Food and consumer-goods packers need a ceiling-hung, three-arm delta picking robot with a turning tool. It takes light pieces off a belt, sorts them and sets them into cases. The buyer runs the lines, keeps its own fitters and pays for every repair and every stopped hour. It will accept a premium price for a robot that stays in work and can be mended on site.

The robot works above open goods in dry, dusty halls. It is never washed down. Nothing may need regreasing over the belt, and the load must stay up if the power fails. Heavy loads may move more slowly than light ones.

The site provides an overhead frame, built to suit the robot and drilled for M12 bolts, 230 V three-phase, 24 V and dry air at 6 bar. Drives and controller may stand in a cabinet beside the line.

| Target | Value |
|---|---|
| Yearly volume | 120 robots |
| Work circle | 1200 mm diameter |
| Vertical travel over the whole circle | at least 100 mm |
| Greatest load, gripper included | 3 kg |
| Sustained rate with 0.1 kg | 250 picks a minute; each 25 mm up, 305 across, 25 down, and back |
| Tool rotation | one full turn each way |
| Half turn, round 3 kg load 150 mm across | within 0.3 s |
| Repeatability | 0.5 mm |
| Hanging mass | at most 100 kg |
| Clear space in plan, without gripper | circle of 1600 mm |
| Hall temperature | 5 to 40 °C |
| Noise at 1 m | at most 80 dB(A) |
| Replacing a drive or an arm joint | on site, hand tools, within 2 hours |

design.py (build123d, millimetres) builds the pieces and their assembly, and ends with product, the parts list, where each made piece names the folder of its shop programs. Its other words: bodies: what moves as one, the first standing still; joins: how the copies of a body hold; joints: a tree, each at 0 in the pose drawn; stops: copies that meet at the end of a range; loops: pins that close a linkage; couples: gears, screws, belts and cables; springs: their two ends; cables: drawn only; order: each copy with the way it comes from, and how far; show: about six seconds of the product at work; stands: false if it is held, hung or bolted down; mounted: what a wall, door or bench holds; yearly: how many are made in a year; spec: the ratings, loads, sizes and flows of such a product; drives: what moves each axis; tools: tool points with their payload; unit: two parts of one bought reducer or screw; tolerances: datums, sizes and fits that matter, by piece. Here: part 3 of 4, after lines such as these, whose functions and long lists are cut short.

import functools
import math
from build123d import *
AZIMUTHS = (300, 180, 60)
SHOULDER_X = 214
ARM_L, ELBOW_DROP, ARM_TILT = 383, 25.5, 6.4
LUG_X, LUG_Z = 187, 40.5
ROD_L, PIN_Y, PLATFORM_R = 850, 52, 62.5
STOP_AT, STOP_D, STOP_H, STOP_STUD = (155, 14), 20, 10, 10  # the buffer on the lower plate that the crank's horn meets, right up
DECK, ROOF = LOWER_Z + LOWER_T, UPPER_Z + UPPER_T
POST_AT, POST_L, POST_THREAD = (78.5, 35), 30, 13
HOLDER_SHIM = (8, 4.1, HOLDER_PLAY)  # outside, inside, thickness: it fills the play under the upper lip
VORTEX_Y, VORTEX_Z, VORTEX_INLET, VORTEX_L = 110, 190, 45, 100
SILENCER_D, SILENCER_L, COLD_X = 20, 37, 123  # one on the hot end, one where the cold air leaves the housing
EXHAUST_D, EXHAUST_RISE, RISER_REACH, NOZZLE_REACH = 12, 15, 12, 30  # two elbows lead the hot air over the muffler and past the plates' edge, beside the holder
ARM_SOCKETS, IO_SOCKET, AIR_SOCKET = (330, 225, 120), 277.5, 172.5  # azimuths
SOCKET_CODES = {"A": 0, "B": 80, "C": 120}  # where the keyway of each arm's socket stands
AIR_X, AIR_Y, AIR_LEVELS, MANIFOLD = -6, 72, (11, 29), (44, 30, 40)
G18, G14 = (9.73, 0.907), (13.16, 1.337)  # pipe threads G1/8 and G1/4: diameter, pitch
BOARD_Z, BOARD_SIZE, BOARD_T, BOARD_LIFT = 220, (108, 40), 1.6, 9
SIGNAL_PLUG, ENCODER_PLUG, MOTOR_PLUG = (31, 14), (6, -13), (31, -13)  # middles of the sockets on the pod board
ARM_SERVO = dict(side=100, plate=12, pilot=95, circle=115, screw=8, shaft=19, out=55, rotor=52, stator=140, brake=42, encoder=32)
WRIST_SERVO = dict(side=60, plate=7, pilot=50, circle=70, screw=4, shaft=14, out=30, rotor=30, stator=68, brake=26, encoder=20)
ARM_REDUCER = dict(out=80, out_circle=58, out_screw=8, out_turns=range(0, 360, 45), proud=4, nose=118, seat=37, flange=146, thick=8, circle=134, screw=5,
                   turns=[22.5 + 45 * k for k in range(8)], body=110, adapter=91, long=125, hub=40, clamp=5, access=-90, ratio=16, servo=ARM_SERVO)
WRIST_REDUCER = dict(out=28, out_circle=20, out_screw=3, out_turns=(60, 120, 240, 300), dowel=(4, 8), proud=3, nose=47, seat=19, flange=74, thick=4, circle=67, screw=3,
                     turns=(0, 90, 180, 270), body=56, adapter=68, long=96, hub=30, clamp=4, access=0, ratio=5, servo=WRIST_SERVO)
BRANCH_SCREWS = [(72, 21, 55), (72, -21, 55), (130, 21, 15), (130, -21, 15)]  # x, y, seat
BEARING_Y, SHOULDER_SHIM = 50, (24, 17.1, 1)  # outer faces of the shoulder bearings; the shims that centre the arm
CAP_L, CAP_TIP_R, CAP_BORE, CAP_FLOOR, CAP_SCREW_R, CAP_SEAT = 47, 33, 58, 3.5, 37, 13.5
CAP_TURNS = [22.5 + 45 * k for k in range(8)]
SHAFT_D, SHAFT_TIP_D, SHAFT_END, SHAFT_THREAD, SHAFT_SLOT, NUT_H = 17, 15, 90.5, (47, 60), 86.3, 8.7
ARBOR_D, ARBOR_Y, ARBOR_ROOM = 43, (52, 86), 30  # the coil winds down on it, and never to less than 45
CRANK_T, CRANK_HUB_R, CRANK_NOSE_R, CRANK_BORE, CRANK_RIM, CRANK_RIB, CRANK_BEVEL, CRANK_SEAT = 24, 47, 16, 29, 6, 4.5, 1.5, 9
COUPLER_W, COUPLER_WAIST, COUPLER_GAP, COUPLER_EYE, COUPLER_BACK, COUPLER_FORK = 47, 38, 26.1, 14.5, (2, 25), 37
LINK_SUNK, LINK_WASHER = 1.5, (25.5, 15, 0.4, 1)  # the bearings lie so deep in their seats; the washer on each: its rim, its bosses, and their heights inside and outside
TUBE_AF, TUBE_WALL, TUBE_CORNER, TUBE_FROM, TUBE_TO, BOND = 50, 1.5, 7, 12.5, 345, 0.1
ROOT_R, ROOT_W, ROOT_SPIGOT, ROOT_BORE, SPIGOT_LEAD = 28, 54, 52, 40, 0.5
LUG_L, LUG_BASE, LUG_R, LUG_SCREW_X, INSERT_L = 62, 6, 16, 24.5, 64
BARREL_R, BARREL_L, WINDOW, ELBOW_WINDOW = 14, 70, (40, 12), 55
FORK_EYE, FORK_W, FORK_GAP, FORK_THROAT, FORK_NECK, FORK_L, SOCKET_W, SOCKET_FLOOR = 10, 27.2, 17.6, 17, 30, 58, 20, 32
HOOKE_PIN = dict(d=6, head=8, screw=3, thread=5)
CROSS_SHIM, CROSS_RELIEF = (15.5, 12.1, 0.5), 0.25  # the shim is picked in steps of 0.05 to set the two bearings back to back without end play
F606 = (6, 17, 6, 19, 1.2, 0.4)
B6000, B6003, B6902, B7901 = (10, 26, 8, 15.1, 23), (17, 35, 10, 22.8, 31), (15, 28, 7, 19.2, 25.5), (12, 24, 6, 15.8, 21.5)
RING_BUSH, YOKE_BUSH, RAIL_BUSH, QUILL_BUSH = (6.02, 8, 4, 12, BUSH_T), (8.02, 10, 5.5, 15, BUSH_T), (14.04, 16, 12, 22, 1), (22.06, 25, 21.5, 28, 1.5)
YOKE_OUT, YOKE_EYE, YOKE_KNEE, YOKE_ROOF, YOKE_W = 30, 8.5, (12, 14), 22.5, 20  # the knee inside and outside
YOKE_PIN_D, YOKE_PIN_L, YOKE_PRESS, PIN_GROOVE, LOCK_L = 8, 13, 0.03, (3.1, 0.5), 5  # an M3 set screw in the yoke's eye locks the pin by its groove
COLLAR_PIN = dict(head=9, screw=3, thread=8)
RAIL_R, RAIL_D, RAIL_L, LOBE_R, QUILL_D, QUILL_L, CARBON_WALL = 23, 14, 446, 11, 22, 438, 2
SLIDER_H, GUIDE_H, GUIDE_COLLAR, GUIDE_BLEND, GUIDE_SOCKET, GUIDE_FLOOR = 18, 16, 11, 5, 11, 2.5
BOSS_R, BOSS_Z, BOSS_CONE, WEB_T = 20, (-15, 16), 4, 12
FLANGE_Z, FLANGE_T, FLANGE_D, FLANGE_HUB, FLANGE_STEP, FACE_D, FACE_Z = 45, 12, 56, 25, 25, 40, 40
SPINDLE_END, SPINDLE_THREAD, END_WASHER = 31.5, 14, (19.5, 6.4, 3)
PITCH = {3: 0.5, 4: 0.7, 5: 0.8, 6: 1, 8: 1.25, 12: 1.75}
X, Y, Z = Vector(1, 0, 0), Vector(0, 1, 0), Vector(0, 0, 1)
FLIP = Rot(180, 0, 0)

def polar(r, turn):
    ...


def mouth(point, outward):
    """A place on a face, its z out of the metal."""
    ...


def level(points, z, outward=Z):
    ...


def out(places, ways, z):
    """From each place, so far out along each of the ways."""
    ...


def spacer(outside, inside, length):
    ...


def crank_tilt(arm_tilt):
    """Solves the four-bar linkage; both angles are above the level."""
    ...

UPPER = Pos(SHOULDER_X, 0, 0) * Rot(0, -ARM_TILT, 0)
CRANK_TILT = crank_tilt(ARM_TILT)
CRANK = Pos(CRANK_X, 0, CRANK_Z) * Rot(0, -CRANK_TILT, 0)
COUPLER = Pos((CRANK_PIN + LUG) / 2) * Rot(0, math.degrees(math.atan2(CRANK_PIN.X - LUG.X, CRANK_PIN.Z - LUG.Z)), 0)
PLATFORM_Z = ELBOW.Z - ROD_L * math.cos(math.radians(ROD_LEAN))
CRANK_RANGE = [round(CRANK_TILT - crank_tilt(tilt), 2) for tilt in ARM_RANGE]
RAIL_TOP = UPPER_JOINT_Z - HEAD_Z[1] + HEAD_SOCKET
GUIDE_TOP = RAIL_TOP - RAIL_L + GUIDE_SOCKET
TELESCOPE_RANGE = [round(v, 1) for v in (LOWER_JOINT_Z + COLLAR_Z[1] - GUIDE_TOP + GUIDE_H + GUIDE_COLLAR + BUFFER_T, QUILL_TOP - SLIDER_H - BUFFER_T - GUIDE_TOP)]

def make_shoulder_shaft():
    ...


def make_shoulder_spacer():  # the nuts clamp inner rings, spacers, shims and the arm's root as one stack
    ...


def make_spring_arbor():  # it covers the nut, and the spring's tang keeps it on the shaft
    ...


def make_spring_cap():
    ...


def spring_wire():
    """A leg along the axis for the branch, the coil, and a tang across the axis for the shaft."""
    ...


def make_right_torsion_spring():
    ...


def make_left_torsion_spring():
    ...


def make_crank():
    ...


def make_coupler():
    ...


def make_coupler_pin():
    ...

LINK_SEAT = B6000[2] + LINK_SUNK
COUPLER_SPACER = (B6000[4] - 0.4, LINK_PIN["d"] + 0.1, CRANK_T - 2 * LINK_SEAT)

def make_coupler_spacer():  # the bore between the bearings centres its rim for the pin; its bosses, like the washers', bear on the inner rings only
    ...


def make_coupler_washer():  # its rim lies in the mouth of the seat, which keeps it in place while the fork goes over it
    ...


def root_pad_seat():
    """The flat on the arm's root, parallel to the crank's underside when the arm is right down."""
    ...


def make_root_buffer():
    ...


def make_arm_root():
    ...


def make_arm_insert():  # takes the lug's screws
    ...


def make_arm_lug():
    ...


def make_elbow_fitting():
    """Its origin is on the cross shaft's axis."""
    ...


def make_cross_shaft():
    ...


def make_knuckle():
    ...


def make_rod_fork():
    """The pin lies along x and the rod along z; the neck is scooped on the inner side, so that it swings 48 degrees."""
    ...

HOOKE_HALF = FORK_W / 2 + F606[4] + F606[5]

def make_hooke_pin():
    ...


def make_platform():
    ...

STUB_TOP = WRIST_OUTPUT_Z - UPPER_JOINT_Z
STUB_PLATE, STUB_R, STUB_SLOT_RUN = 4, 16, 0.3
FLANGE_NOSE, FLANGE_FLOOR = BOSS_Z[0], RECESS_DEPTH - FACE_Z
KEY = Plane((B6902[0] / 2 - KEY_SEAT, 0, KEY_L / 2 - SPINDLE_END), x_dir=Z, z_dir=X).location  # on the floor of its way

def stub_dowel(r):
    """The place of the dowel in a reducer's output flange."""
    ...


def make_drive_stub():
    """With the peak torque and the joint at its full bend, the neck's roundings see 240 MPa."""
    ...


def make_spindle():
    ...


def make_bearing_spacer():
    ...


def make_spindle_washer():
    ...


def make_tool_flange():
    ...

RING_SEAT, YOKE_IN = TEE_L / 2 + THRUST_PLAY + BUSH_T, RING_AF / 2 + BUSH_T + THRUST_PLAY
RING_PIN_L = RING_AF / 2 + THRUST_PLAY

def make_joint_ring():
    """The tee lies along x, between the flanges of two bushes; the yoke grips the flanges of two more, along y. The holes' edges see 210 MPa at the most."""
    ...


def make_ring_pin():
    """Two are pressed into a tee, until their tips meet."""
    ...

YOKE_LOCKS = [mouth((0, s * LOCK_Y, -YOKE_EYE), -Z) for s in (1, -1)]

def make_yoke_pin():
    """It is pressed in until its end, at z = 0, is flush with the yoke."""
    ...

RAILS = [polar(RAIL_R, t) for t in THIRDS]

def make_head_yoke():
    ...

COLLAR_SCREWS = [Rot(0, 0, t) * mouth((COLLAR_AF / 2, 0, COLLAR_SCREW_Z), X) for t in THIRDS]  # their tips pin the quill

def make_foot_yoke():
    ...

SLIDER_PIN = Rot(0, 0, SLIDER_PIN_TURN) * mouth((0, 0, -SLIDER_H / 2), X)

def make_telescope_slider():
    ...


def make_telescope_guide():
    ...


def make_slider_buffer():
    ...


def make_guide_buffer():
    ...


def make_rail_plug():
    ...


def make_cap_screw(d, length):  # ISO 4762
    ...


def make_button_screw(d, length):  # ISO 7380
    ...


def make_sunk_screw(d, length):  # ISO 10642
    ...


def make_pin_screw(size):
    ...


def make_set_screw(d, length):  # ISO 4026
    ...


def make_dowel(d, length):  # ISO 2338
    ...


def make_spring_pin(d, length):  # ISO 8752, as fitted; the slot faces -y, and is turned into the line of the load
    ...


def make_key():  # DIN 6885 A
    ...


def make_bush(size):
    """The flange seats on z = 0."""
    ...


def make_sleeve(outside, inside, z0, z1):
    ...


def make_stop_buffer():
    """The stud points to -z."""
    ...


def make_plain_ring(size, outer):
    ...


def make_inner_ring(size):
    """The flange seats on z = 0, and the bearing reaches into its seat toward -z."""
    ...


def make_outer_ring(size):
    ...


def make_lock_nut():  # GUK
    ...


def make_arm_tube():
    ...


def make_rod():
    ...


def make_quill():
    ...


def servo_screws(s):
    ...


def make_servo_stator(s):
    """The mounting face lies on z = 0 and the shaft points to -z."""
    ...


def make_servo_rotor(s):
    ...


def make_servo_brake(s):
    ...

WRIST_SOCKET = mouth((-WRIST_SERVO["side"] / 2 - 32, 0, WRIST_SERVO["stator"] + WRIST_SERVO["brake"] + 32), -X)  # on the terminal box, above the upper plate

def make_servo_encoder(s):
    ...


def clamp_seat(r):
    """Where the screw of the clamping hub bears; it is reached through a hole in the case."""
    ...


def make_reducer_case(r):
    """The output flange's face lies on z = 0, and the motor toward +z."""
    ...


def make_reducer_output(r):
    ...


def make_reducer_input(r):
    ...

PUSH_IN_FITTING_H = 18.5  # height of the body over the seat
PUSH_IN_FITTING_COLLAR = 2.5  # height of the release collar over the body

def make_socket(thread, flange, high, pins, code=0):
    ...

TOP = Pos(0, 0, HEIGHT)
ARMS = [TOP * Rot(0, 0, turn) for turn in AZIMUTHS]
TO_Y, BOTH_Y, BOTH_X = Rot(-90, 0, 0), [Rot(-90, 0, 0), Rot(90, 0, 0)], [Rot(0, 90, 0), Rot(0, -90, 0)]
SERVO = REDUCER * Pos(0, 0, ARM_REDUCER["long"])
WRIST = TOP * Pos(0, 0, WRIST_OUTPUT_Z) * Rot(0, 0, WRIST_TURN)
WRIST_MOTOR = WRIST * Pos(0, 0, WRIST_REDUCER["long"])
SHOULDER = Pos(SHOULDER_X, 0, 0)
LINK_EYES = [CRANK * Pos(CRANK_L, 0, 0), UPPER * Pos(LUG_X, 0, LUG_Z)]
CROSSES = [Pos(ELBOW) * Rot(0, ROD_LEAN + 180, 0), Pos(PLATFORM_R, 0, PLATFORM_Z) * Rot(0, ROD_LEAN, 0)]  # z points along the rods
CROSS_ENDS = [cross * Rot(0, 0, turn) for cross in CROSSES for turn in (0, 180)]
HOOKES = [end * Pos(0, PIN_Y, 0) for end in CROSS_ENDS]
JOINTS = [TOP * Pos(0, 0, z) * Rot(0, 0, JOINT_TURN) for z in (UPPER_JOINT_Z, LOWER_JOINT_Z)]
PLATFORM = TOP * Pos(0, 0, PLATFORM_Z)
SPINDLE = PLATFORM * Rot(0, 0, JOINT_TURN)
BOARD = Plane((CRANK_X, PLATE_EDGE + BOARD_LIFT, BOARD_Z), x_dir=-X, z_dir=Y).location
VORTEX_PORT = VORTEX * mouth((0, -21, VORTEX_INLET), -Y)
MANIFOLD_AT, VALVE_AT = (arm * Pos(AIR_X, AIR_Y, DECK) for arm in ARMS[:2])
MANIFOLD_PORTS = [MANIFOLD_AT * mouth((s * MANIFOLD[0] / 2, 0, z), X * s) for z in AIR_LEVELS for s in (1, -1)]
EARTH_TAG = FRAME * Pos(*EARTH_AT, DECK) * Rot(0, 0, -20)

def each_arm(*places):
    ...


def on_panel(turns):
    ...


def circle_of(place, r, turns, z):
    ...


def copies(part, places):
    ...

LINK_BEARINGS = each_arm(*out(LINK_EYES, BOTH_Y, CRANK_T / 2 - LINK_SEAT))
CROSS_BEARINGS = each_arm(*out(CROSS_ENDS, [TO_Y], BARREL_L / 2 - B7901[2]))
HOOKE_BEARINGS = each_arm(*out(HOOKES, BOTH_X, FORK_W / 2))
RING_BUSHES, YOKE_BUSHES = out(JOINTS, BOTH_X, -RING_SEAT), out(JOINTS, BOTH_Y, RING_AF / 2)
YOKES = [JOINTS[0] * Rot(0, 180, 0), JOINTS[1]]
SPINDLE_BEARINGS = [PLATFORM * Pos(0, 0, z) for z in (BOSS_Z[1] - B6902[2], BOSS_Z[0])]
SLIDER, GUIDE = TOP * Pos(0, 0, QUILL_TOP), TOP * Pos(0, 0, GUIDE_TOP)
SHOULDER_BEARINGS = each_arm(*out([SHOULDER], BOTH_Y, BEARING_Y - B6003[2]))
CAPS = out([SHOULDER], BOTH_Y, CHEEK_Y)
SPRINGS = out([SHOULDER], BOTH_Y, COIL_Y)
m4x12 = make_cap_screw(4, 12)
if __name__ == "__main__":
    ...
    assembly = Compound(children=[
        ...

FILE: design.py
        *copies(make_cap_screw(8, 45), each_arm(*[mouth(s, -Z) for s in BRANCH_SCREWS[:2]])),  # Inner branch screw
        *copies(make_cap_screw(8, 80), each_arm(*[mouth(s, -Z) for s in BRANCH_SCREWS[2:]])),  # Outer branch screw
        *copies(make_shoulder_shaft(), each_arm(UPPER * TO_Y)),  # Shoulder shaft
        *copies(make_spring_pin(6, 40), each_arm(UPPER * Rot(0, 0, 90))),  # Root pin
        *copies(spacer(*SHOULDER_SHIM), each_arm(*out([SHOULDER], BOTH_Y, ROOT_W / 2))),  # Shoulder shim
        *copies(make_shoulder_spacer(), each_arm(*out([SHOULDER], BOTH_Y, ROOT_W / 2 + SHOULDER_SHIM[2]))),  # Shoulder spacer
        *copies(make_plain_ring(B6003, False), SHOULDER_BEARINGS),  # Shoulder bearing inner
        *copies(make_plain_ring(B6003, True), SHOULDER_BEARINGS),  # Shoulder bearing outer
        *copies(make_lock_nut(), each_arm(*out([SHOULDER], BOTH_Y, BEARING_Y))),  # Shoulder lock nut
        *copies(make_spring_arbor(), each_arm(*out([SHOULDER], BOTH_Y, ARBOR_Y[0]))),  # Spring arbor
        *copies(make_right_torsion_spring(), each_arm(SPRINGS[0])),  # Right torsion spring
        *copies(make_left_torsion_spring(), each_arm(SPRINGS[1])),  # Left torsion spring
        *copies(make_spring_cap(), each_arm(*CAPS)),  # Spring cap
        *copies(make_cap_screw(3, 20), each_arm(*[p for cap in CAPS for p in circle_of(cap, CAP_SCREW_R, CAP_TURNS, CAP_SEAT)])),  # Spring cap screw
        *copies(make_arm_root(), each_arm(UPPER)),  # Arm root
        *copies(make_root_buffer(), each_arm(UPPER * root_pad_seat())),  # Root buffer
        *copies(make_arm_tube(), each_arm(UPPER)),  # Arm tube
        *copies(make_arm_insert(), each_arm(UPPER * Pos(LUG_X, 0, 0))),  # Arm insert
        *copies(make_arm_lug(), each_arm(LINK_EYES[1])),  # Arm lug
        *copies(make_cap_screw(5, 20), each_arm(*[UPPER * Pos(LUG_X + s * LUG_SCREW_X, 0, TUBE_AF / 2 + LUG_BASE) for s in (1, -1)])),  # Lug screw
        *copies(make_elbow_fitting(), each_arm(UPPER * Pos(ARM_L, 0, -ELBOW_DROP))),  # Elbow fitting
        *copies(make_crank(), each_arm(CRANK)),  # Crank
        *copies(make_cap_screw(8, 40), each_arm(*circle_of(CRANK * BOTH_Y[1], ARM_REDUCER["out_circle"] / 2, ARM_REDUCER["out_turns"], CRANK_T / 2 - CRANK_SEAT))),  # Crank screw
        *copies(make_stop_buffer(), each_arm(Pos(*STOP_AT, DECK))),  # Crank buffer
        *copies(make_coupler(), each_arm(COUPLER)),  # Coupler
        *copies(make_plain_ring(B6000, False), LINK_BEARINGS),  # Coupler bearing inner
        *copies(make_plain_ring(B6000, True), LINK_BEARINGS),  # Coupler bearing outer
        *copies(make_coupler_spacer(), each_arm(*out(LINK_EYES, [TO_Y], -COUPLER_SPACER[2] / 2))),  # Coupler spacer
        *copies(make_coupler_washer(), each_arm(*out(LINK_EYES, BOTH_Y, CRANK_T / 2 - LINK_SUNK))),  # Coupler washer
        *copies(make_coupler_pin(), each_arm(*out(LINK_EYES, BOTH_Y[1:], COUPLER_W / 2))),  # Coupler pin
        *copies(make_sunk_screw(6, 16), each_arm(*out(LINK_EYES, BOTH_Y[:1], COUPLER_W / 2))),  # Coupler pin screw
        *copies(make_cross_shaft(), each_arm(*[cross * TO_Y for cross in CROSSES])),  # Cross shaft
        *copies(make_plain_ring(B7901, False), CROSS_BEARINGS),  # Shaft bearing inner
        *copies(make_plain_ring(B7901, True), CROSS_BEARINGS),  # Shaft bearing outer
        *copies(spacer(*CROSS_SHIM), [bearing * Pos(0, 0, B7901[2]) for bearing in CROSS_BEARINGS]),  # Knuckle shim
        *copies(make_knuckle(), each_arm(*[end * TO_Y for end in CROSS_ENDS])),  # Knuckle
        *copies(make_rod_fork(), each_arm(*HOOKES)),  # Rod fork
        *copies(make_rod(), each_arm(*HOOKES[2:])),  # Rod
        *copies(make_inner_ring(F606), HOOKE_BEARINGS),  # Pin bearing inner
        *copies(make_outer_ring(F606), HOOKE_BEARINGS),  # Pin bearing outer
        *copies(make_hooke_pin(), each_arm(*[h * BOTH_X[k in (0, 3)] * Pos(0, 0, HOOKE_HALF) for k, h in enumerate(HOOKES)])),  # Hooke pin

        *copies(make_pin_screw(HOOKE_PIN), each_arm(*[h * BOTH_X[k in (1, 2)] * Pos(0, 0, HOOKE_HALF) for k, h in enumerate(HOOKES)])),  # Pin screw
        *copies(make_set_screw(4, 6), each_arm(*out(HOOKES, [TO_Y], HOOKE_PIN["d"] / 2 - 0.01 + 6))),  # Knuckle set screw
        PLATFORM * Rot(0, 0, AZIMUTHS[2]) * make_platform(),  # Platform-1
        SPINDLE * make_spindle(),  # Spindle-1
        *copies(make_plain_ring(B6902, False), SPINDLE_BEARINGS),  # Spindle bearing inner
        *copies(make_plain_ring(B6902, True), SPINDLE_BEARINGS),  # Spindle bearing outer
        SPINDLE * Pos(0, 0, BOSS_Z[0] + B6902[2]) * make_bearing_spacer(),  # Bearing spacer-1
        SPINDLE * KEY * make_key(),  # Flange key-1
        SPINDLE * make_tool_flange(),  # Tool flange-1
        SPINDLE * Pos(0, 0, FLANGE_FLOOR) * FLIP * make_spindle_washer(),  # Spindle washer-1
        SPINDLE * Pos(0, 0, FLANGE_FLOOR - END_WASHER[2]) * FLIP * make_button_screw(6, 16),  # Spindle screw-1
        WRIST * make_reducer_case(WRIST_REDUCER),  # Wrist reducer case-1
        JOINTS[0] * Pos(0, 0, STUB_TOP) * make_reducer_output(WRIST_REDUCER),  # Wrist reducer output-1
        WRIST * make_reducer_input(WRIST_REDUCER),  # Wrist reducer input-1
        *copies(make_cap_screw(3, 12), circle_of(WRIST, WRIST_REDUCER["circle"] / 2, WRIST_REDUCER["turns"], WRIST_REDUCER["seat"] + WRIST_REDUCER["thick"])),  # Wrist reducer screw
        WRIST_MOTOR * make_servo_stator(WRIST_SERVO),  # Wrist servo stator-1
        WRIST_MOTOR * make_servo_rotor(WRIST_SERVO),  # Wrist servo rotor-1
        WRIST_MOTOR * make_servo_brake(WRIST_SERVO),  # Wrist servo brake-1
        WRIST_MOTOR * make_servo_encoder(WRIST_SERVO),  # Wrist servo encoder-1
        WRIST_MOTOR * WRIST_SOCKET * make_socket(16, 18, 14, 12),  # Wrist power socket-1
        *copies(make_cap_screw(4, 16), [WRIST_MOTOR * Pos(*p, WRIST_SERVO["plate"]) for p in servo_screws(WRIST_SERVO)]),  # Wrist servo screw
        WRIST * clamp_seat(WRIST_REDUCER) * m4x12,  # Wrist clamp screw-1
        JOINTS[0] * make_drive_stub(),  # Drive stub-1
        JOINTS[0] * Pos(*stub_dowel(WRIST_REDUCER), STUB_TOP - STUB_PLATE + 0.5) * make_dowel(*WRIST_REDUCER["dowel"]),  # Stub dowel-1
        *copies(make_cap_screw(3, 10), circle_of(JOINTS[0] * FLIP, WRIST_REDUCER["out_circle"] / 2, WRIST_REDUCER["out_turns"], STUB_PLATE - STUB_TOP)),  # Stub screw
        *copies(make_joint_ring(), JOINTS),  # Joint ring
        *copies(make_bush(RING_BUSH), RING_BUSHES),  # Ring bush
        *copies(make_ring_pin(), out(JOINTS, BOTH_X, RING_PIN_L)),  # Ring pin
        *copies(make_bush(YOKE_BUSH), YOKE_BUSHES),  # Yoke bush
        *copies(make_yoke_pin(), out(JOINTS, BOTH_Y, YOKE_OUT)),  # Yoke pin
        *copies(make_set_screw(3, LOCK_L), out(YOKES, YOKE_LOCKS, YOKE_PIN_D / 2 - PIN_GROOVE[1] + LOCK_L - YOKE_EYE)),  # Yoke set screw
        YOKES[0] * make_head_yoke(),  # Head yoke-1
        *copies(make_sleeve(RAIL_D, RAIL_D - 2 * CARBON_WALL, -RAIL_L, 0), [TOP * Pos(*p, RAIL_TOP) for p in RAILS]),  # Telescope rail
        *copies(make_rail_plug(), [TOP * Pos(*p, RAIL_TOP - RAIL_L) for p in RAILS]),  # Rail plug
        GUIDE * make_telescope_guide(),  # Telescope guide-1
        GUIDE * Pos(0, 0, -QUILL_BUSH[4]) * make_bush(QUILL_BUSH),  # Quill bush-1
        GUIDE * Pos(0, 0, -GUIDE_H - GUIDE_COLLAR) * make_guide_buffer(),  # Guide buffer-1
        *copies(m4x12, [GUIDE * p for p in level(RAILS, -GUIDE_SOCKET - GUIDE_FLOOR, -Z)]),  # Guide screw
        SLIDER * make_telescope_slider(),  # Telescope slider-1
        *copies(make_bush(RAIL_BUSH), [SLIDER * p for p in level(RAILS, 0)]),  # Rail bush
        SLIDER * Pos(0, 0, -SLIDER_H) * make_slider_buffer(),  # Slider buffer-1
        SLIDER * make_quill(),  # Telescope quill-1
        SLIDER * SLIDER_PIN * make_spring_pin(4, 28),  # Slider pin-1
        YOKES[1] * make_foot_yoke(),  # Foot yoke-1
        *copies(make_pin_screw(COLLAR_PIN), [JOINTS[1] * screw for screw in COLLAR_SCREWS]),  # Collar screw
    ])


# ---------------------------------------------------------------- product
BLACK, WHITE, BRIGHT = "#262626 anodised aluminium", "white plastic", "aluminium"
AL6, AL7, ALLOY, PLASTIC = "aluminium 6061-T6", "aluminium 7075-T6", "alloy steel 42CrMo4", "PC-ABS V0"  # the 42CrMo4 is bought quenched and tempered
SERVO_PARTS = ("stator", "rotor", "brake", "encoder")
MADE = {
    "Lower plate": (AL6, BRIGHT), "Upper plate": (AL6, "grey anodised aluminium"), "Drive housing": (AL6, BRIGHT), "Mounting pad": ("steel C45", "nickel"),
    "Top cover": (PLASTIC, WHITE), "Bottom cover": (PLASTIC, WHITE), "Motor cover": (PLASTIC, WHITE), "Holder": (AL6, "white paint"), "Vortex muffler": ("PC", WHITE),
    "Socket panel": (AL6, BLACK), "Air manifold": (AL6, BLACK), "Pod board": ("FR4", "green plastic"), "Hub": (AL6, BLACK), "Shoulder branch": (AL6, BLACK),
    "Shoulder shaft": (ALLOY, "blackened steel"), "Spring cap": (AL6, BLACK),
    "Right torsion spring": ("spring steel", "blackened steel"), "Left torsion spring": ("spring steel", "blackened steel"),
    "Arm root": (AL7, BLACK), "Shoulder spacer": (AL7, BRIGHT), "Arm insert": (AL6, BRIGHT), "Arm lug": (AL7, BLACK), "Elbow fitting": (AL7, BLACK),
    "Crank": (AL7, BLACK), "Coupler": (AL7, BLACK), "Coupler pin": (ALLOY, "nickel"), "Cross shaft": (AL7, BRIGHT), "Knuckle": (AL7, BLACK),
    "Rod fork": (AL7, BLACK), "Hooke pin": ("stainless steel 303", "stainless steel"), "Platform": (AL7, BLACK), "Spindle": (ALLOY, "blackened steel"), "Tool flange": (AL7, BLACK),
    "Drive stub": (ALLOY, "blackened steel"), "Joint ring": (ALLOY, "blackened steel"), "Ring pin": ("stainless steel 303", "stainless steel"),
    "Head yoke": (AL7, BLACK), "Foot yoke": (AL7, BLACK), "Rail plug": (AL6, BRIGHT), "Bearing spacer": (AL7, BRIGHT),
    "Telescope guide": (AL6, BLACK), "Telescope slider": (AL6, BLACK), "Guide buffer": ("rubber", "black rubber"), "Slider buffer": ("rubber", "black rubber"),
    "Coupler spacer": (AL7, BRIGHT), "Spindle washer": (ALLOY, "blackened steel"), "Spring arbor": ("acetal (POM)", "#262626 plastic"),
    "Yoke pin": ("stainless steel 303", "stainless steel"), "Root buffer": ("rubber", "black rubber"), "Coupler washer": ("stainless steel 303", "stainless steel"),
}
SCREWS = {  # cap screws are of grade 12.9; all go in with medium thread lock, but for the earth screw and those that bear on plastic or on a board
    "Housing foot screw": "ISO4762 M8x35", "Housing head screw": "ISO4762 M8x25", "Pad screw": "ISO4762 M8x25", "Arm servo screw": "ISO4762 M8x25", "Crank screw": "ISO4762 M8x40",
    "Inner branch screw": "ISO4762 M8x45", "Outer branch screw": "ISO4762 M8x80", "Hub screw": "ISO4762 M6x35", "Arm reducer screw": "ISO4762 M5x20", "Lug screw": "ISO4762 M5x20",
    "Arm clamp screw": "ISO4762 M5x16", "Wrist clamp screw": "ISO4762 M4x12", "Post screw": "ISO4762 M5x16", "Motor cover screw": "ISO4762 M4x20",
    "Manifold screw": "ISO4762 M4x50", "Valve screw": "ISO4762 M4x12", "Earth screw": "ISO4762 M4x12",
    "Guide screw": "ISO4762 M4x12", "Wrist servo screw": "ISO4762 M4x16", "Spring cap screw": "ISO4762 M3x20", "Wrist reducer screw": "ISO4762 M3x12", "Stub screw": "ISO4762 M3x10",
    "Cover screw": "ISO7380 M4x10", "Holder screw": "ISO7380 M4x10", "Board screw": "ISO7380 M3x8", "Muffler screw": "ISO7380 M4x10",
    "Knuckle set screw": "ISO4026 M4x6", "Yoke set screw": "ISO4026 M3x5", "Spindle screw": "ISO7380 M6x16",
}


def thread(male, d, start, end, pitch=None):
    return {"male": male, "d": d, "pitch": pitch or PITCH[d], "from": list(start), "to": list(end)}


def unit(name, material, finish, grams, *threads):
    return {"bought": name, "material": material, "finish": finish, "grams": grams, **({"threads": list(threads)} if threads else {})}


def servo_pieces(prefix, name, grams, *box_threads):
    return {f"{prefix} servo {part}": unit(name, "steel", "steel" if part == "rotor" else "#2b2b2b paint", g, *(box_threads if part == "encoder" else ()))
            for part, g in zip(SERVO_PARTS, grams)}


def reducer_pieces(prefix, r, name, grams, finish):
    motor, d = r["servo"]["screw"], r["out_screw"]
    return {f"{prefix} reducer case": unit(name, "steel", finish, grams[0], *[thread(False, motor, (*p, r["long"]), (*p, r["long"] - 2.5 * motor)) for p in servo_screws(r["servo"])]),
            f"{prefix} reducer output": unit(name, "steel", "blackened steel", grams[1], *[thread(False, d, (*p, 0), (*p, 2.5 * d)) for p in (polar(r["out_circle"] / 2, t) for t in r["out_turns"])]),
            f"{prefix} reducer input": unit(name, "steel", "steel", grams[2], thread(False, r["clamp"], *((clamp_seat(r) * Pos(0, 0, z)).position for z in (-r["clamp"] - 0.75, -3.6 * r["clamp"]))))}


def bearing_pieces(prefix, name, material, finish, grams):
    return {f"{prefix} bearing {ring}": unit(name, material, finish, g) for ring, g in zip(("inner", "outer"), grams)}


def pin_screw_piece(size):
    return unit(f"extra-low-head socket screw M{size['screw']}x{size['thread']}, head {size['head']}, stainless, thread lock", "stainless steel", "stainless steel", round(size["head"] ** 2 * size["screw"] / 220, 1),
                thread(True, size["screw"], (0, 0, 0), (0, 0, -size["thread"])))


def shim_piece(size):
    outside, inside, thick = size
    return unit(f"shim ring {inside:.0f} x {outside} x {thick}, thickness picked to fit", "steel", "steel", round((outside**2 - inside**2) * thick * 0.0062, 2))


FITTING = "push-in pneumatic fitting G1/8, 8 mm tube, straight, 10 bar"
PIECES = {
    **{name: {"folder": name.lower().replace(" ", "_"), "material": material, "finish": finish} for name, (material, finish) in MADE.items()},
    **{name: {"bought": size, "finish": "blackened steel"} for name, size in SCREWS.items()},
    "Housing dowel": {"bought": "ISO2338 6x20"}, "Branch dowel": {"bought": "ISO2338 6x20"}, "Stub dowel": {"bought": "ISO2338 4x8"}, "Cover insert": {"bought": "INSERT M4x6"},
    **{name: unit(f"slotted spring pin ISO 8752 {size}, heavy duty", "spring steel", "blackened steel", grams)
       for name, size, grams in (("Root pin", "6 x 40", 5.3), ("Slider pin", "4 x 28", 1.7))},
    "Flange key": unit("parallel key DIN6885 A 5 x 5 x 16, steel C45", "steel C45", "bright steel", 2.9),
    "Ring bush": unit("flanged composite plain bush 6 x 8 x 4, flange 12, dry", "mild steel strip with sintered bronze and PTFE lining", "steel", 1.1),
    "Yoke bush": unit("flanged composite plain bush 8 x 10 x 5.5, flange 15, dry", "mild steel strip with sintered bronze and PTFE lining", "steel", 1.8),
    "Crank buffer": unit("polyurethane stop buffer 20 x 10, 92 Shore A, on a steel plate with a stud M6 x 10", "polyurethane", "black rubber", 10, thread(True, 6, (0, 0, 0), (0, 0, -STOP_STUD))),
    "Rail bush": unit("flanged plain bush 14 x 16 x 12, flange 22, plastic", "filled pa6 with solid lubricant", "dark grey plastic", 1.1),
    "Quill bush": unit("flanged plain bush 22 x 25 x 21.5, flange 28, plastic", "filled pa6 with solid lubricant", "dark grey plastic", 3.8),
    **{f"{name} bearing {ring}": {"bought": f"BEARING {size}"} for name, size in (("Shoulder", 6003), ("Coupler", 6000), ("Spindle", 6902)) for ring in ("inner", "outer")},  # sealed, greased for life
    "Holder shim": shim_piece(HOLDER_SHIM), "Shoulder shim": shim_piece(SHOULDER_SHIM), "Knuckle shim": shim_piece(CROSS_SHIM),
    **servo_pieces("Arm", "low-inertia AC servo motor 100 mm, 230 V 2000 W 3000 rpm (5000 at most), 6.4 N m rated, 19 N m peak, with 24 V brake 8 N m, 17-bit absolute encoder and thermistor",
                   (3900, 1350, 1000, 250)),
    **servo_pieces("Wrist", "low-inertia AC servo motor 60 mm, 230 V 400 W 3000 rpm, 1.27 N m rated, 3.8 N m peak, with 24 V brake 1.3 N m and 17-bit absolute encoder", (900, 300, 350, 150),
                   thread(False, 16, *((WRIST_SOCKET * Pos(0, 0, z)).position for z in (0, -16)), 1.5)),
    **reducer_pieces("Arm", ARM_REDUCER, "planetary reducer size 118, flange output, two stages, ratio 16, 230 N m, 3 arcmin, sealed, with clamping hub", (3500, 2200, 400), "#d8d8d8 paint"),
    **reducer_pieces("Wrist", WRIST_REDUCER, "planetary reducer size 47, flange output with dowel hole, ratio 5, 22 N m, 3 arcmin, sealed, with clamping hub", (480, 190, 80), "blackened steel"),
    # With 3 kg at 10 g on the rim of the work zone a shaft bearing takes 1.1 kN and 0.6 kN of thrust (static rating about 1.6 kN), and a pin bearing 0.42 kN (0.8)
    **bearing_pieces("Shaft", "full ceramic angular contact ball bearing 7901 12x24x6, 25 degrees, zirconia, PEEK cage, dry", "zirconia ceramic", "white plastic", (3, 5.5)),
    **bearing_pieces("Pin", "flanged hybrid ceramic ball bearing F606 6x17x6, blackened stainless rings, extended inner ring, PEEK cage, dry", "stainless steel", "blackened steel", (1.8, 4.2)),
    "Shoulder lock nut": unit("self-locking bearing nut GUK M17x1, with nylon ring", "steel", "steel", 19, thread(False, SHAFT_D, (0, 0, 0), (0, 0, NUT_H), 1)),
    "Coupler pin screw": {"bought": "ISO10642 M6x16", "finish": "zinc steel"},  # with thread lock
    "Pin screw": pin_screw_piece(HOOKE_PIN), "Collar screw": pin_screw_piece(COLLAR_PIN),
    "Arm tube": unit("carbon fibre tube, octagonal, 50 across flats x 1.5, cut to length and drilled", "carbon fibre", "#303030 plastic", 124),
    "Rod": unit("carbon fibre tube 14 x 14 x 1, round corners, cut to length", "carbon fibre", "#303030 plastic", 55),
    "Telescope rail": unit("carbon fibre tube 14 x 10, roll-wrapped, half of its plies at +-45 degrees (E 75, G 19 GPa), ground, cut to length", "carbon fibre", "#303030 plastic", 52),
    "Telescope quill": unit("carbon fibre torque tube 22 x 18, roll-wrapped, four fifths of its plies at +-45 degrees (E 40, G 28 GPa), ground, cut to length and drilled", "carbon fibre", "#303030 plastic", 85),
    "Vortex tube": unit("vortex tube, 6 bar 220 l/min, G1/8 inlet and hot end, G1/4 cold end, with throttle", "stainless steel", "stainless steel", 130,
                        thread(True, G14[0], (0, 0, 7), (0, 0, -9), G14[1]), thread(False, G18[0], (0, -21, VORTEX_INLET), (0, -12.5, VORTEX_INLET), G18[1]),
                        thread(False, G18[0], (0, 0, VORTEX_L), (0, 0, VORTEX_L - 7.5), G18[1])),
    "Vortex lock nut": unit("sealing lock nut G1/4", "brass", "nickel", 5, thread(False, G14[0], (0, 0, 0), (0, 0, 5), G14[1])),
    "Air silencer": unit("in-line pneumatic silencer G1/8, male and female, straight through, mineral fibre lining, 20 dB, to 150 C", "aluminium", BLACK, 18,
                         thread(True, G18[0], (0, 0, 0), (0, 0, -6), G18[1]), thread(False, G18[0], (0, 0, SILENCER_L), (0, 0, SILENCER_L - 7.5), G18[1])),
    "Exhaust elbow": unit("swivel elbow G1/8, male and female, all metal, to 150 C", "brass", "nickel", 22, thread(True, G18[0], (0, 0, 0), (0, 0, -6), G18[1]),
                          thread(False, G18[0], (-RISER_REACH, 0, EXHAUST_RISE), (7 - RISER_REACH, 0, EXHAUST_RISE), G18[1])),
    "Exhaust nozzle": unit("long swivel elbow G1/8, all metal, to 150 C", "aluminium", BRIGHT, 11, thread(True, G18[0], (0, 0, 0), (0, 0, -6), G18[1])),
    "Air fitting body": unit(FITTING, "brass", "nickel", 16.3, thread(True, G18[0], (0, 0, 0), (0, 0, -6), G18[1])),
    "Air fitting collar": unit(FITTING, "pom", "black plastic", 0.42),
    "Air inlet": unit("push-in bulkhead union M16x1.5, 8 mm tube, 10 bar", "brass", "black plastic", 30, thread(True, 16, (0, 0, 0), (0, 0, -15), 1.5)),
    "Solenoid valve": unit("pneumatic solenoid valve 2/2, 8 mm push-in ports, 24 V DC 3 W, closed at rest", "aluminium", "black plastic", 120),
    "Pressure switch": unit("pressure switch G1/8, 4 bar, 24 V, with leads", "brass", "nickel", 20, thread(True, G18[0], (0, 0, 0), (0, 0, -6), G18[1])),
    **{f"Power socket {code}": unit(f"M23 hybrid motor socket, 4 power, 4 signal and 4 data pins and earth, panel, keyed, coding {code}, 630 V 30 A", "zinc", "black plastic", 60,
                                    thread(True, 20, (0, 0, 0), (0, 0, -15), 1.5)) for code in SOCKET_CODES},
    "Wrist power socket": unit("M17 hybrid motor socket, 3 power, 2 brake and 6 encoder pins and earth, keyed, 630 V 14 A", "zinc", "black plastic", 30, thread(True, 16, (0, 0, 0), (0, 0, -15), 1.5)),
    "Signal socket": unit("M12 signal socket, 5 pins, panel, keyed, 60 V 4 A", "brass", "black plastic", 22, thread(True, 16, (0, 0, 0), (0, 0, -15), 1.5)),
    "Earth ring terminal": unit("crimp ring terminal for M4, 2.5 mm2, toothed", "copper", "tin", 1),
    "Panel post": unit("hexagon standoff M5 x 30, female-female, 10 across flats", "aluminium", BLACK, 6,
                       thread(False, 5, (0, 0, 0), (0, 0, POST_THREAD)), thread(False, 5, (0, 0, POST_L), (0, 0, POST_L - POST_THREAD))),
}


def named(name, *numbers):
    return [f"{name}-{n}" for n in numbers]


def every(name, count):
    return named(name, *range(1, count + 1))


def of_arm(k, name, count=1, *which):
    """Arm k's copies of a piece that each arm has so many of: all of them, or some."""
    return named(name, *(k * count + n for n in which or range(1, count + 1)))


def rings(kind, k, count, *which):
    return of_arm(k, f"{kind} bearing inner", count, *which) + of_arm(k, f"{kind} bearing outer", count, *which)


def fittings(n):
    return named("Air fitting body", n) + named("Air fitting collar", n)


def spot(place, point=(0, 0, 0)):
    return [round(v, 3) for v in (place * Pos(*point)).position]


def way(place, direction):
    return [round(v, 6) for v in (place * Pos(direction)).position - place.position]


def hinge(name, on, moves, place, axis, **more):
    return {"name": name, "type": "hinge", "on": on, "moves": moves, "at": spot(place), "axis": way(place, axis), **more}


def loop(one, other, place, axis):
    return {"between": [one, other], "at": spot(place), "axis": way(place, axis)}


def joined(how, host, guests):
    return [[guest, host[0], how] for guest in guests]


def put(what, place=TOP, direction=Z, travel=60):
    return {"put": what, "from": way(place, direction), "travel": travel}


def built(name, first, steps, *coming):
    """A group that is built aside, and then put in."""
    return [{"group": name, "steps": [{"put": first}, *steps]}, put([f"@{name}"], *coming)]


SIDES = ((1, Y), (2, -Y))


def arm_bodies(k):
    n = k + 1
    bodies = {
        f"rotor {n}": of_arm(k, "Arm servo rotor") + of_arm(k, "Arm reducer input") + of_arm(k, "Arm clamp screw"),
        f"crank {n}": of_arm(k, "Crank") + of_arm(k, "Arm reducer output") + of_arm(k, "Crank screw", 8) + of_arm(k, "Coupler bearing outer", 4, 1, 2),
        f"coupler {n}": of_arm(k, "Coupler") + [c for name in ("Coupler pin", "Coupler pin screw", "Coupler spacer") for c in of_arm(k, name, 2)]
        + of_arm(k, "Coupler bearing inner", 4) + of_arm(k, "Coupler washer", 4),
        f"upper arm {n}": [c for name in ("Arm tube", "Arm root", "Root buffer", "Arm insert", "Arm lug", "Elbow fitting", "Shoulder shaft", "Root pin") for c in of_arm(k, name)]
        + [c for name in ("Lug screw", "Shoulder shim", "Shoulder spacer", "Shoulder bearing inner", "Shoulder lock nut", "Spring arbor") for c in of_arm(k, name, 2)]
        + of_arm(k, "Coupler bearing outer", 4, 3, 4) + of_arm(k, "Shaft bearing outer", 4, 1, 2),
    }
    for end, cross in enumerate(("elbow shaft", "platform shaft")):
        bodies[f"{cross} {n}"] = (of_arm(k, "Cross shaft", 2, end + 1) + of_arm(k, "Pin bearing inner", 8, *range(4 * end + 1, 4 * end + 5))
                                  + [c for name in ("Knuckle", "Knuckle shim", "Hooke pin", "Pin screw", "Knuckle set screw", "Shaft bearing inner") for c in of_arm(k, name, 4, 2 * end + 1, 2 * end + 2)])
    for s, side in enumerate("ab", 1):
        bodies[f"rod {n}{side}"] = of_arm(k, "Rod", 2, s) + of_arm(k, "Rod fork", 4, s, s + 2) + of_arm(k, "Pin bearing outer", 8, 2 * s - 1, 2 * s, 2 * s + 3, 2 * s + 4)
    return bodies


# Each crank ends on a buffer both ways. The linkage limits the other pins: shoulders to ARM_RANGE, rods 45 to each side (free to 48) and from 10 inward
# to 74 outward of the plumb line, ring joints 48 each way (free to 49). They have no stops of their own, and are listed without ranges
def arm_joints(k):
    n, arm = k + 1, ARMS[k]
    joints = [
        hinge(f"crank {n}", "base", f"crank {n}", arm * CRANK, Y, range=CRANK_RANGE, after={f"crank {m}": READY for m in (1, 2, 3) if m != n}),
        hinge(f"rotor {n}", "base", f"rotor {n}", arm * CRANK, Y),
        hinge(f"crank pin {n}", f"crank {n}", f"coupler {n}", arm * LINK_EYES[0], Y),
        hinge(f"shoulder {n}", "base", f"upper arm {n}", arm * SHOULDER, Y),
        hinge(f"elbow {n}", f"upper arm {n}", f"elbow shaft {n}", arm * CROSSES[0], Y),
        *(hinge(f"elbow pin {n}{side}", f"elbow shaft {n}", f"rod {n}{side}", arm * hooke, X) for side, hooke in zip("ab", HOOKES)),
    ]
    if k:
        return [*joints, hinge(f"platform pivot {n}", "platform", f"platform shaft {n}", arm * CROSSES[1], Y)]
    return [*joints, hinge("platform pin 1a", "rod 1a", "platform shaft 1", arm * HOOKES[2], X), hinge("platform pivot 1", "platform shaft 1", "platform", arm * CROSSES[1], Y)]


def arm_loops(k):
    """A pin that also keeps two links parallel is listed at each of its two bearings."""
    n, arm = k + 1, ARMS[k]
    return [loop(f"coupler {n}", f"upper arm {n}", arm * LINK_EYES[1], Y), loop(f"rod {n}b", f"platform shaft {n}", arm * HOOKES[3], X),
            *(loop(f"rod {n}a", f"platform shaft {n}", arm * bearing, Z) for bearing in out(HOOKES[2:3], BOTH_X, FORK_W / 2 + F606[4] - F606[2] / 2) if k)]


def arm_joins(k):
    joins = [
        *joined("press", of_arm(k, "Drive housing"), of_arm(k, "Housing dowel", 2)),
        *joined("press", of_arm(k, "Shoulder branch"), of_arm(k, "Branch dowel", 2) + of_arm(k, "Shoulder bearing outer", 2)),
        *joined("press", of_arm(k, "Top cover"), of_arm(k, "Cover insert", 4, 1, 2)),  # knurled, and melted in with a hot tip
        *joined("press", of_arm(k, "Bottom cover"), of_arm(k, "Cover insert", 4, 3, 4)),  # likewise
        *joined("clamp", of_arm(k, "Arm servo rotor"), of_arm(k, "Arm reducer input")),
        *joined("press", of_arm(k, "Crank"), of_arm(k, "Coupler bearing outer", 4, 1, 2)),
        *joined("press", of_arm(k, "Arm lug"), of_arm(k, "Coupler bearing outer", 4, 3, 4)),
        *joined("glue", of_arm(k, "Arm tube"), of_arm(k, "Arm root") + of_arm(k, "Arm insert") + of_arm(k, "Arm lug") + of_arm(k, "Elbow fitting")),
        *joined("press", of_arm(k, "Arm root"), of_arm(k, "Root pin")),
        *joined("glue", of_arm(k, "Arm root"), of_arm(k, "Root buffer")),
        *joined("press", of_arm(k, "Elbow fitting"), of_arm(k, "Shaft bearing outer", 4, 1, 2)),
        *joined("press", ["Platform-1"], of_arm(k, "Shaft bearing outer", 4, 3, 4)),
    ]
    for s in (1, 2):
        joins += joined("glue", of_arm(k, "Rod", 2, s), of_arm(k, "Rod fork", 4, s, s + 2))
    for f in (1, 2, 3, 4):
        joins += joined("press", of_arm(k, "Rod fork", 4, f), of_arm(k, "Pin bearing outer", 8, 2 * f - 1, 2 * f))
    return joins


def arm_springs(k):
    leg, _, tang = spring_wire()
    return [{"copy": of_arm(k, f"{hand} torsion spring")[0], "from": ["base", spot(ARMS[k] * place, (a.X, s * a.Y, a.Z))], "to": [f"upper arm {k + 1}", spot(ARMS[k] * place, (b.X, s * b.Y, b.Z))]}
            for hand, s, place in zip(("Right", "Left"), (1, -1), SPRINGS) for a, b in [(leg @ 0, tang @ 1)]]


def drive_steps(k):
    arm = ARMS[k]
    return [*built(f"drive {k + 1}", of_arm(k, "Drive housing"), [
        put(of_arm(k, "Housing dowel", 2), arm, -Z),
        put([c for part in ("case", "output", "input") for c in of_arm(k, f"Arm reducer {part}")], arm, Y, 140), put(of_arm(k, "Arm reducer screw", 8), arm, Y, 120),
        put([c for part in SERVO_PARTS for c in of_arm(k, f"Arm servo {part}")], arm, Y, 80), put(of_arm(k, "Arm servo screw", 4), arm, Y, 240),
        put(of_arm(k, "Arm clamp screw"), arm, -X, 130), put(of_arm(k, "Pod board"), arm, Y, 240), put(of_arm(k, "Board screw", 3), arm, Y, 240),
        *built(f"vortex {k + 1}", of_arm(k, "Vortex tube"), [put(of_arm(k, "Vortex lock nut"), arm, X)], arm, -X), put(fittings(k + 1), arm, -Z),
        put(of_arm(k, "Air silencer", 2, 1), arm, -X), put(of_arm(k, "Air silencer", 2, 2), arm, Y), put(of_arm(k, "Exhaust elbow"), arm, -X), put(of_arm(k, "Exhaust nozzle")),
    ], arm, Z, 200), put(of_arm(k, "Housing foot screw", 2), arm, -Z)]


def cover_steps(k):
    arm = ARMS[k]
    return [
        put(of_arm(k, "Holder shim", 2)),
        *built(f"muffler {k + 1}", of_arm(k, "Holder"), [put(of_arm(k, "Vortex muffler"), arm, -Y), put(of_arm(k, "Muffler screw", 2), arm, -Y)], arm, Y, 100),
        put(of_arm(k, "Holder screw", 4, 1, 2)), put(of_arm(k, "Holder screw", 4, 3, 4), arm, -Z),
        *built(f"bottom cover {k + 1}", of_arm(k, "Bottom cover"), [put(of_arm(k, "Cover insert", 4, 3, 4), arm, Y)], arm, -Z, 130), put(of_arm(k, "Cover screw", 5, 5), arm, -Z),
        *built(f"top cover {k + 1}", of_arm(k, "Top cover"), [put(of_arm(k, "Cover insert", 4, 1, 2), arm, Y)], arm, Z, 130), put(of_arm(k, "Cover screw", 5, 1, 2, 3, 4)),
        put(of_arm(k, "Mounting pad")), put(of_arm(k, "Pad screw", 2)),
        put(of_arm(k, "Motor cover"), arm, Y, 200), put(of_arm(k, "Motor cover screw", 4), arm, Y, 260),
    ]


def cross_steps(k, end):
    """A cross shaft, with its bearings and knuckles, in its barrel."""
    arm = ARMS[k]
    return [put(of_arm(k, "Cross shaft", 2, end + 1), arm, Y, 110),
            *(put(what, arm, side, 35) for s, side in SIDES for n in [2 * end + s] for what in (rings("Shaft", k, 4, n), of_arm(k, "Knuckle shim", 4, n), of_arm(k, "Knuckle", 4, n)))]


def eye_steps(k, eye):
    """The bearings in the crank's nose (0) or the lug (1), with the spacer between them."""
    arm = ARMS[k]
    return [put(rings("Coupler", k, 4, 2 * eye + 1), arm, Y), put(of_arm(k, "Coupler spacer", 2, eye + 1), arm, -Y), put(rings("Coupler", k, 4, 2 * eye + 2), arm, -Y)]


def arm_steps(k):
    arm, upper = ARMS[k], ARMS[k] * UPPER
    return [
        *built(f"branch {k + 1}", of_arm(k, "Shoulder branch"), [put(of_arm(k, "Branch dowel", 2))], arm, -Z, 80),
        put(of_arm(k, "Inner branch screw", 2) + of_arm(k, "Outer branch screw", 2), arm, -Z, 130),
        *built(f"upper arm {k + 1}", of_arm(k, "Arm tube"), [
            put(of_arm(k, "Arm insert"), upper, X, 200), put(of_arm(k, "Arm root"), upper, -X), put(of_arm(k, "Elbow fitting"), upper, X),
            put(of_arm(k, "Root buffer"), upper * root_pad_seat()), put(of_arm(k, "Arm lug"), upper), put(of_arm(k, "Lug screw", 2), upper), *eye_steps(k, 1), *cross_steps(k, 0),
        ], upper, X, 90),
        put(of_arm(k, "Shoulder shaft"), arm, Y, 150), put(of_arm(k, "Root pin"), upper, -Z),
        *(put(what, arm, side, 70) for (s, side), hand in zip(SIDES, ("Right", "Left"))
          for what in (of_arm(k, "Shoulder shim", 2, s), of_arm(k, "Shoulder spacer", 2, s), rings("Shoulder", k, 2, s), of_arm(k, "Shoulder lock nut", 2, s), of_arm(k, "Spring arbor", 2, s),
                       of_arm(k, f"{hand} torsion spring"), of_arm(k, "Spring cap", 2, s), of_arm(2 * k + s - 1, "Spring cap screw", 8))),
        {"group": f"crank {k + 1}", "steps": [{"put": of_arm(k, "Crank")}, *eye_steps(k, 0)]}, {"put": [f"@crank {k + 1}"], "path": [way(arm, -Y * 4), way(arm, X * 120)]},
        put(of_arm(k, "Crank screw", 8), arm, -Y), *(put(of_arm(k, "Coupler washer", 4, s, s + 2), arm, side, 10) for s, side in SIDES),
        put(of_arm(k, "Coupler"), upper, X), put(of_arm(k, "Coupler pin", 2), arm, -Y), put(of_arm(k, "Coupler pin screw", 2), arm, Y, 20),
    ]


def rod_steps(k):
    steps = []
    for s, side in SIDES:
        rod, forks = ARMS[k] * HOOKES[s + 1], {f: ARMS[k] * HOOKES[f - 1] for f in (s, s + 2)}
        bearings = [put(rings("Pin", k, 8, 2 * f - 1 + b), fork, x, 10) for f, fork in forks.items() for b, x in enumerate((X, -X))]
        steps += built(f"rod {k + 1}.{s}", of_arm(k, "Rod", 2, s), [put(of_arm(k, "Rod fork", 4, s), rod), put(of_arm(k, "Rod fork", 4, s + 2), rod, -Z), *bearings], ARMS[k], side, 30)
        for f, fork in forks.items():
            head = -X if f in (1, 4) else X
            steps += [put(of_arm(k, "Hooke pin", 4, f), fork, head, 32), put(of_arm(k, "Pin screw", 4, f), fork, -head, 10), put(of_arm(k, "Knuckle set screw", 4, f), fork, Y, 15)]
    return steps


def ring_steps(j, coming):
    """A joint ring, with its bushes, into its yoke."""
    joint = JOINTS[j]
    bushes = [put(of_arm(j, name, 2, n + 1), places[2 * j + n], Z, 10) for name, places in (("Ring bush", RING_BUSHES), ("Yoke bush", YOKE_BUSHES)) for n in (0, 1)]
    return [*built(f"ring {j + 1}", named("Joint ring", j + 1), bushes, joint, coming),
            *(put(of_arm(j, "Yoke pin", 2, s), joint, side, 15) for s, side in SIDES), put(of_arm(j, "Yoke set screw", 2), joint, coming, 15)]


def ring_pin_steps(j):
    return [put(of_arm(j, "Ring pin", 2, s), JOINTS[j], side, 25) for s, side in ((1, X), (2, -X))]


def crank_angles(x, y, drop):
    """The three cranks' angles for a place of the platform, measured from its place as drawn."""
    angles = {}
    for n, azimuth in enumerate(AZIMUTHS, 1):
        p = Vector(x, y, PLATFORM_Z - drop).rotate(Axis.Z, -azimuth) + X * (PLATFORM_R - SHOULDER_X)
        reach, span = math.hypot(ARM_L, ELBOW_DROP), math.hypot(p.X, p.Z)
        tilt = math.degrees(math.atan2(p.Z, p.X) + math.acos((reach**2 + p.length**2 - ROD_L**2) / (2 * reach * span)) + math.atan2(ELBOW_DROP, ARM_L))
        angles[f"crank {n}"] = round(CRANK_TILT - crank_tilt(tilt), 1)
    return angles


def lead(d, finish, start, points, end, frame=None):
    """A cable or hose that leaves one place along its z, passes the points of an arm's frame, and enters another against its z."""
    return {"d": d, "finish": finish, "through": [["base", spot(start), way(start, Z)], *(["base", spot(frame, p)] for p in points), ["base", spot(end), way(end, -Z)]]}


def under_panel(turn):
    return on_panel([turn])[0] * FLIP * Pos(0, 0, 15)


def pod_cables(k):
    arm = ARMS[k]
    signal, encoder, motor = (arm * BOARD * Pos(*p, BOARD_T) for p in (SIGNAL_PLUG, ENCODER_PLUG, MOTOR_PLUG))
    power, control = (under_panel(ARM_SOCKETS[k]) * Rot(0, 0, -AZIMUTHS[k]) * Pos(x, 0, 0) for x in (4, -5))
    return [lead(9, POWER, power, [(72, 55, 138), (112, 86, 136), (141, 145, 138)], arm * SERVO * mouth((-63, 8, 60), -Z), arm),
            lead(6, SIGNAL, control, [(56, 62, 150), (98, 88, 151), (120, 138, 158), (142, 166, 170), (149, 184, 204), (166, 184, 229)], signal, arm),
            lead(5, SIGNAL, encoder, [(196, 179, 207), (160, 225, 195), (150, 285, 168)], arm * SERVO * mouth((-59, -18, ARM_SERVO["stator"] + ARM_SERVO["brake"] + 2), -Z), arm),
            lead(4, SIGNAL, motor, [(170, 174, 202), (150, 202, 184)], arm * SERVO * mouth((-68, -8, 72), -Y), arm)]


def base_cables():
    tip, io = Pos(0, 0, PUSH_IN_FITTING_H + PUSH_IN_FITTING_COLLAR), under_panel(IO_SOCKET)
    inlet, outlet = (VALVE_AT * mouth((30 * s, 0, AIR_LEVELS[0]), X * s) for s in (1, -1))
    ports, tubes = [p * tip for p in MANIFOLD_PORTS], [p * tip for p in each_arm(VORTEX_PORT)]
    return [lead(3, EARTH, under_panel(ARM_SOCKETS[2]) * Pos(0, 7, 0), [(32, 46, 135), (14, 55, 112)], EARTH_TAG * mouth((17, 0, 2.5), X), ARMS[2]),
            *(lead(2, colour, io * Pos(y, 0, 0), [(-22, 57 + y, 158), (-42, 66 + y, 140)], VALVE_AT * mouth((-22, y, 26), -X), ARMS[1])
              for y, colour in ((-2.5, "red plastic"), (2.5, "black plastic"))),
            lead(3, SIGNAL, io * Pos(0, 4, 0), [(65, -1, 162), (66, 30, 158), (30, 69, 158)], MANIFOLD_AT * mouth((6.5, 0, MANIFOLD[2] + 10), X), ARMS[0]),
            lead(8, AIR, under_panel(AIR_SOCKET), [(64, 18, 130), (54, 62, 116)], inlet, ARMS[1]),
            lead(8, AIR, outlet, [(85, 34, 116), (68, 64, 116)], ports[0], ARMS[0]),
            lead(8, AIR, ports[2], [(56, 75, 127), (64, 90, 122), (61, 106, 130)], tubes[0], ARMS[0]),
            lead(8, AIR, ports[1], [(87, 40, 115), (67, 73, 116), (58, 99, 124)], tubes[2], ARMS[2]),
            lead(8, AIR, ports[3], [(90, 37, 128), (52, 66, 122), (-30, 69, 118), (-66, 65, 124), (-80, 52, 124), (-110, 3, 121)], tubes[1], ARMS[2])]


def held(datums, *features):
    return {"general": "ISO 2768-mK", "datums": [list(point) for point in datums], "features": list(features)}


def held_face(point, band):
    return {"at": list(point), "place": band}


def held_seat(point):
    return {"at": list(point), "size": "H7", "position": 0.03, "ra": 0.8}

def eye_tolerances(x):
    """The shoulder between two coupler bearings matches their spacer."""
    r, y = B6000[1] / 2 - 0.6, CRANK_T / 2 - LINK_SEAT
    return held([(x, -y, r)], held_face((x, y, r), 0.02), *(held_seat((x, s * 2 * y, 0)) for s in (1, -1)))


BARREL_SEATS = [s * (BARREL_L - B7901[2]) / 2 for s in (1, -1)]
POWER, SIGNAL, EARTH, AIR = "orange plastic", "grey plastic", "green and yellow plastic", "blue plastic"
THREE = range(3)
# As on every delta, the cranks' ranges are for one arm at a time, here with the other two at READY. Together they are held to the work zone, 10 short of the telescope's
# buffers: the safety controller works the telescope's length out from the three encoders, in jogging too, and allows 20 N m until the axes are zeroed.
# Should that fail, the telescope is the last stop, and bears the three drives stalled at their peak (1.9 kN) without yielding.
READY = 15
PICK, PLACE, LIFTED, LOWERED = (-250, -100), (250, 100), 110, 210

# The drives stand in a cabinet of their own, each with its breaker, and guard their motors against overload. The stop button works a two-channel safety relay (stop category 1):
# the drives brake the motors, and 0.2 s later the relay cuts their torque and the brakes' 24 V. The encoders' supply stays on.
# Each arm has one hybrid M23 socket, coded A, B or C, which only its own drive's cable fits. From it go:
#   230 V three-phase, 13 A rated and 38 A peak: 4 x 1.5 mm2 cable, motor;
#   24 V 0.1 A that stays on, 24 V 0.8 A from the safety relay, brake command and its answer, winding temperature and RS-485: screened cable, pod board.
# Pod board: switches the brake, whose current dies against a 30 V clamp in 20 ms, and reads the thermistor (lead to the motor's plug); makes the encoder's 5 V 0.2 A from
# the 24 V that stays on, and passes on its data and the 3.6 V of the backup cell.
# Fourth axis: its drive's cable ends in the motor's own hybrid M17 socket, above the upper plate: 230 V three-phase, 2.7 A rated and 8 A peak; the brake's 24 V 0.3 A on two
# cores of its own; the encoder's 5 V 0.2 A and data, with its cell in the cabinet.
# Protective earth: a core of each power cable to its motor, and a wire from the sockets to the earth screw in the lower plate.
# 24 V 0.2 A from the controller: M12 I/O socket, solenoid valve and pressure switch. Air, 6 bar: inlet, valve, manifold, three vortex tubes; through a silencer each, cold air into the pods and hot air out beside the holders.
CABLES = [*(cable for k in THREE for cable in pod_cables(k)), *base_cables()]

product = {
    "name": "Four-axis delta picking robot, 1200 mm",
    "yearly": 120,
    "pieces": PIECES,
    "bodies": {
        "base": ["Lower plate-1"],
        **{name: body for k in THREE for name, body in arm_bodies(k).items()},
        "platform": ["Platform-1", *named("Shaft bearing outer", 3, 4, 7, 8, 11, 12), *every("Spindle bearing outer", 2)],
        "spindle": ["Spindle-1", "Bearing spacer-1", "Tool flange-1", "Flange key-1", "Spindle washer-1", "Spindle screw-1", *named("Ring pin", 3, 4), *every("Spindle bearing inner", 2)],
        "wrist rotor": ["Wrist servo rotor-1", "Wrist reducer input-1", "Wrist clamp screw-1"],
        "drive stub": ["Drive stub-1", "Wrist reducer output-1", "Stub dowel-1", *every("Stub screw", 4), *named("Ring pin", 1, 2)],
        "upper ring": ["Joint ring-1", *of_arm(0, "Ring bush", 2), *of_arm(0, "Yoke bush", 2)],
        "lower ring": ["Joint ring-2", *of_arm(1, "Ring bush", 2), *of_arm(1, "Yoke bush", 2)],
        "rails": ["Head yoke-1", "Telescope guide-1", "Quill bush-1", "Guide buffer-1", *every("Telescope rail", 3), *every("Rail plug", 3), *every("Guide screw", 3), *named("Yoke pin", 1, 2),
                  *named("Yoke set screw", 1, 2)],
        "quill": ["Telescope quill-1", "Telescope slider-1", "Slider pin-1", "Slider buffer-1", *every("Rail bush", 3), "Foot yoke-1", *every("Collar screw", 3), *named("Yoke pin", 3, 4),
                  *named("Yoke set screw", 3, 4)],
    },
    "joins": [
        *(join for k in THREE for join in arm_joins(k)),
        ["Wrist reducer input-1", "Wrist servo rotor-1", "clamp"], ["Slider pin-1", "Telescope slider-1", "press"], *joined("glue", ["Telescope quill-1"], ["Foot yoke-1", "Telescope slider-1"]),
        *joined("press", ["Telescope slider-1"], every("Rail bush", 3)), ["Quill bush-1", "Telescope guide-1", "press"],
        ["Slider buffer-1", "Telescope slider-1", "glue"], ["Guide buffer-1", "Telescope guide-1", "glue"],
        *joined("press", ["Platform-1"], every("Spindle bearing outer", 2)),
        *joined("press", ["Drive stub-1"], named("Ring pin", 1, 2)), *joined("press", ["Spindle-1"], named("Ring pin", 3, 4)),
        *(join for j in (0, 1) for join in joined("press", named("Joint ring", j + 1), of_arm(j, "Ring bush", 2) + of_arm(j, "Yoke bush", 2))),
        ["Stub dowel-1", "Wrist reducer output-1", "press"], *joined("glue", ["Telescope guide-1"], every("Telescope rail", 3)),
        *joined("press", ["Head yoke-1"], named("Yoke pin", 1, 2)), *joined("press", ["Foot yoke-1"], named("Yoke pin", 3, 4)),
        *joined("glue", ["Head yoke-1"], every("Telescope rail", 3)), *([f"Rail plug-{n}", f"Telescope rail-{n}", "glue"] for n in (1, 2, 3)),
    ],
    "joints": [
        *(joint for k in THREE for joint in arm_joints(k)),
        hinge("wrist", "base", "drive stub", JOINTS[0], Z, range=[-360, 360]), hinge("wrist rotor", "base", "wrist rotor", JOINTS[0], Z),
        hinge("upper ring pin", "drive stub", "upper ring", JOINTS[0], X), hinge("upper yoke pin", "upper ring", "rails", JOINTS[0], Y),
        {"name": "telescope", "type": "slide", "on": "rails", "moves": "quill", "at": spot(TOP, (0, 0, GUIDE_TOP)), "axis": [0, 0, -1], "range": TELESCOPE_RANGE},
        hinge("lower yoke pin", "quill", "lower ring", JOINTS[1], Y), hinge("spindle", "platform", "spindle", SPINDLE, Z),
    ],
    "stops": [
        *({"joint": "telescope", "at": end, "between": pair} for end, pair in zip(TELESCOPE_RANGE, (["Foot yoke-1", "Guide buffer-1"], ["Slider buffer-1", "Telescope guide-1"]))),
        *({"joint": f"crank {n}", "at": end, "between": [f"Crank-{n}", f"{name}-{n}"]} for n in (1, 2, 3) for end, name in zip(CRANK_RANGE, ("Crank buffer", "Root buffer"))),
    ],
    "loops": [*(closed for k in THREE for closed in arm_loops(k)), *(loop("lower ring", "spindle", bush, Z) for bush in out(JOINTS[1:], BOTH_X, RING_SEAT + 1))],
    "couples": [
        *({"follows": f"rotor {n}", "drive": f"crank {n}", "ratio": ARM_REDUCER["ratio"], "between": [f"Arm reducer input-{n}", f"Arm reducer output-{n}"], "unit": True} for n in (1, 2, 3)),
        {"follows": "wrist rotor", "drive": "wrist", "ratio": WRIST_REDUCER["ratio"], "between": ["Wrist reducer input-1", "Wrist reducer output-1"], "unit": True},
    ],
    "drives": [
        *({"joint": f"crank {n}", "by": [f"Arm servo stator-{n}", f"Arm servo rotor-{n}"], "rated": 96, "peak": 230, "speed": 1800, "brake": True} for n in (1, 2, 3)),  # peak: the reducer's
        {"joint": "wrist", "by": ["Wrist servo stator-1", "Wrist servo rotor-1"], "rated": 6, "peak": 18, "speed": 3600, "brake": True},
    ],
    "tools": [{"on": "Tool flange-1", "at": spot(PLATFORM, (0, 0, -FLANGE_Z)), "payload_kg": 3}],
    "springs": [spring for k in THREE for spring in arm_springs(k)],
    "cables": CABLES,
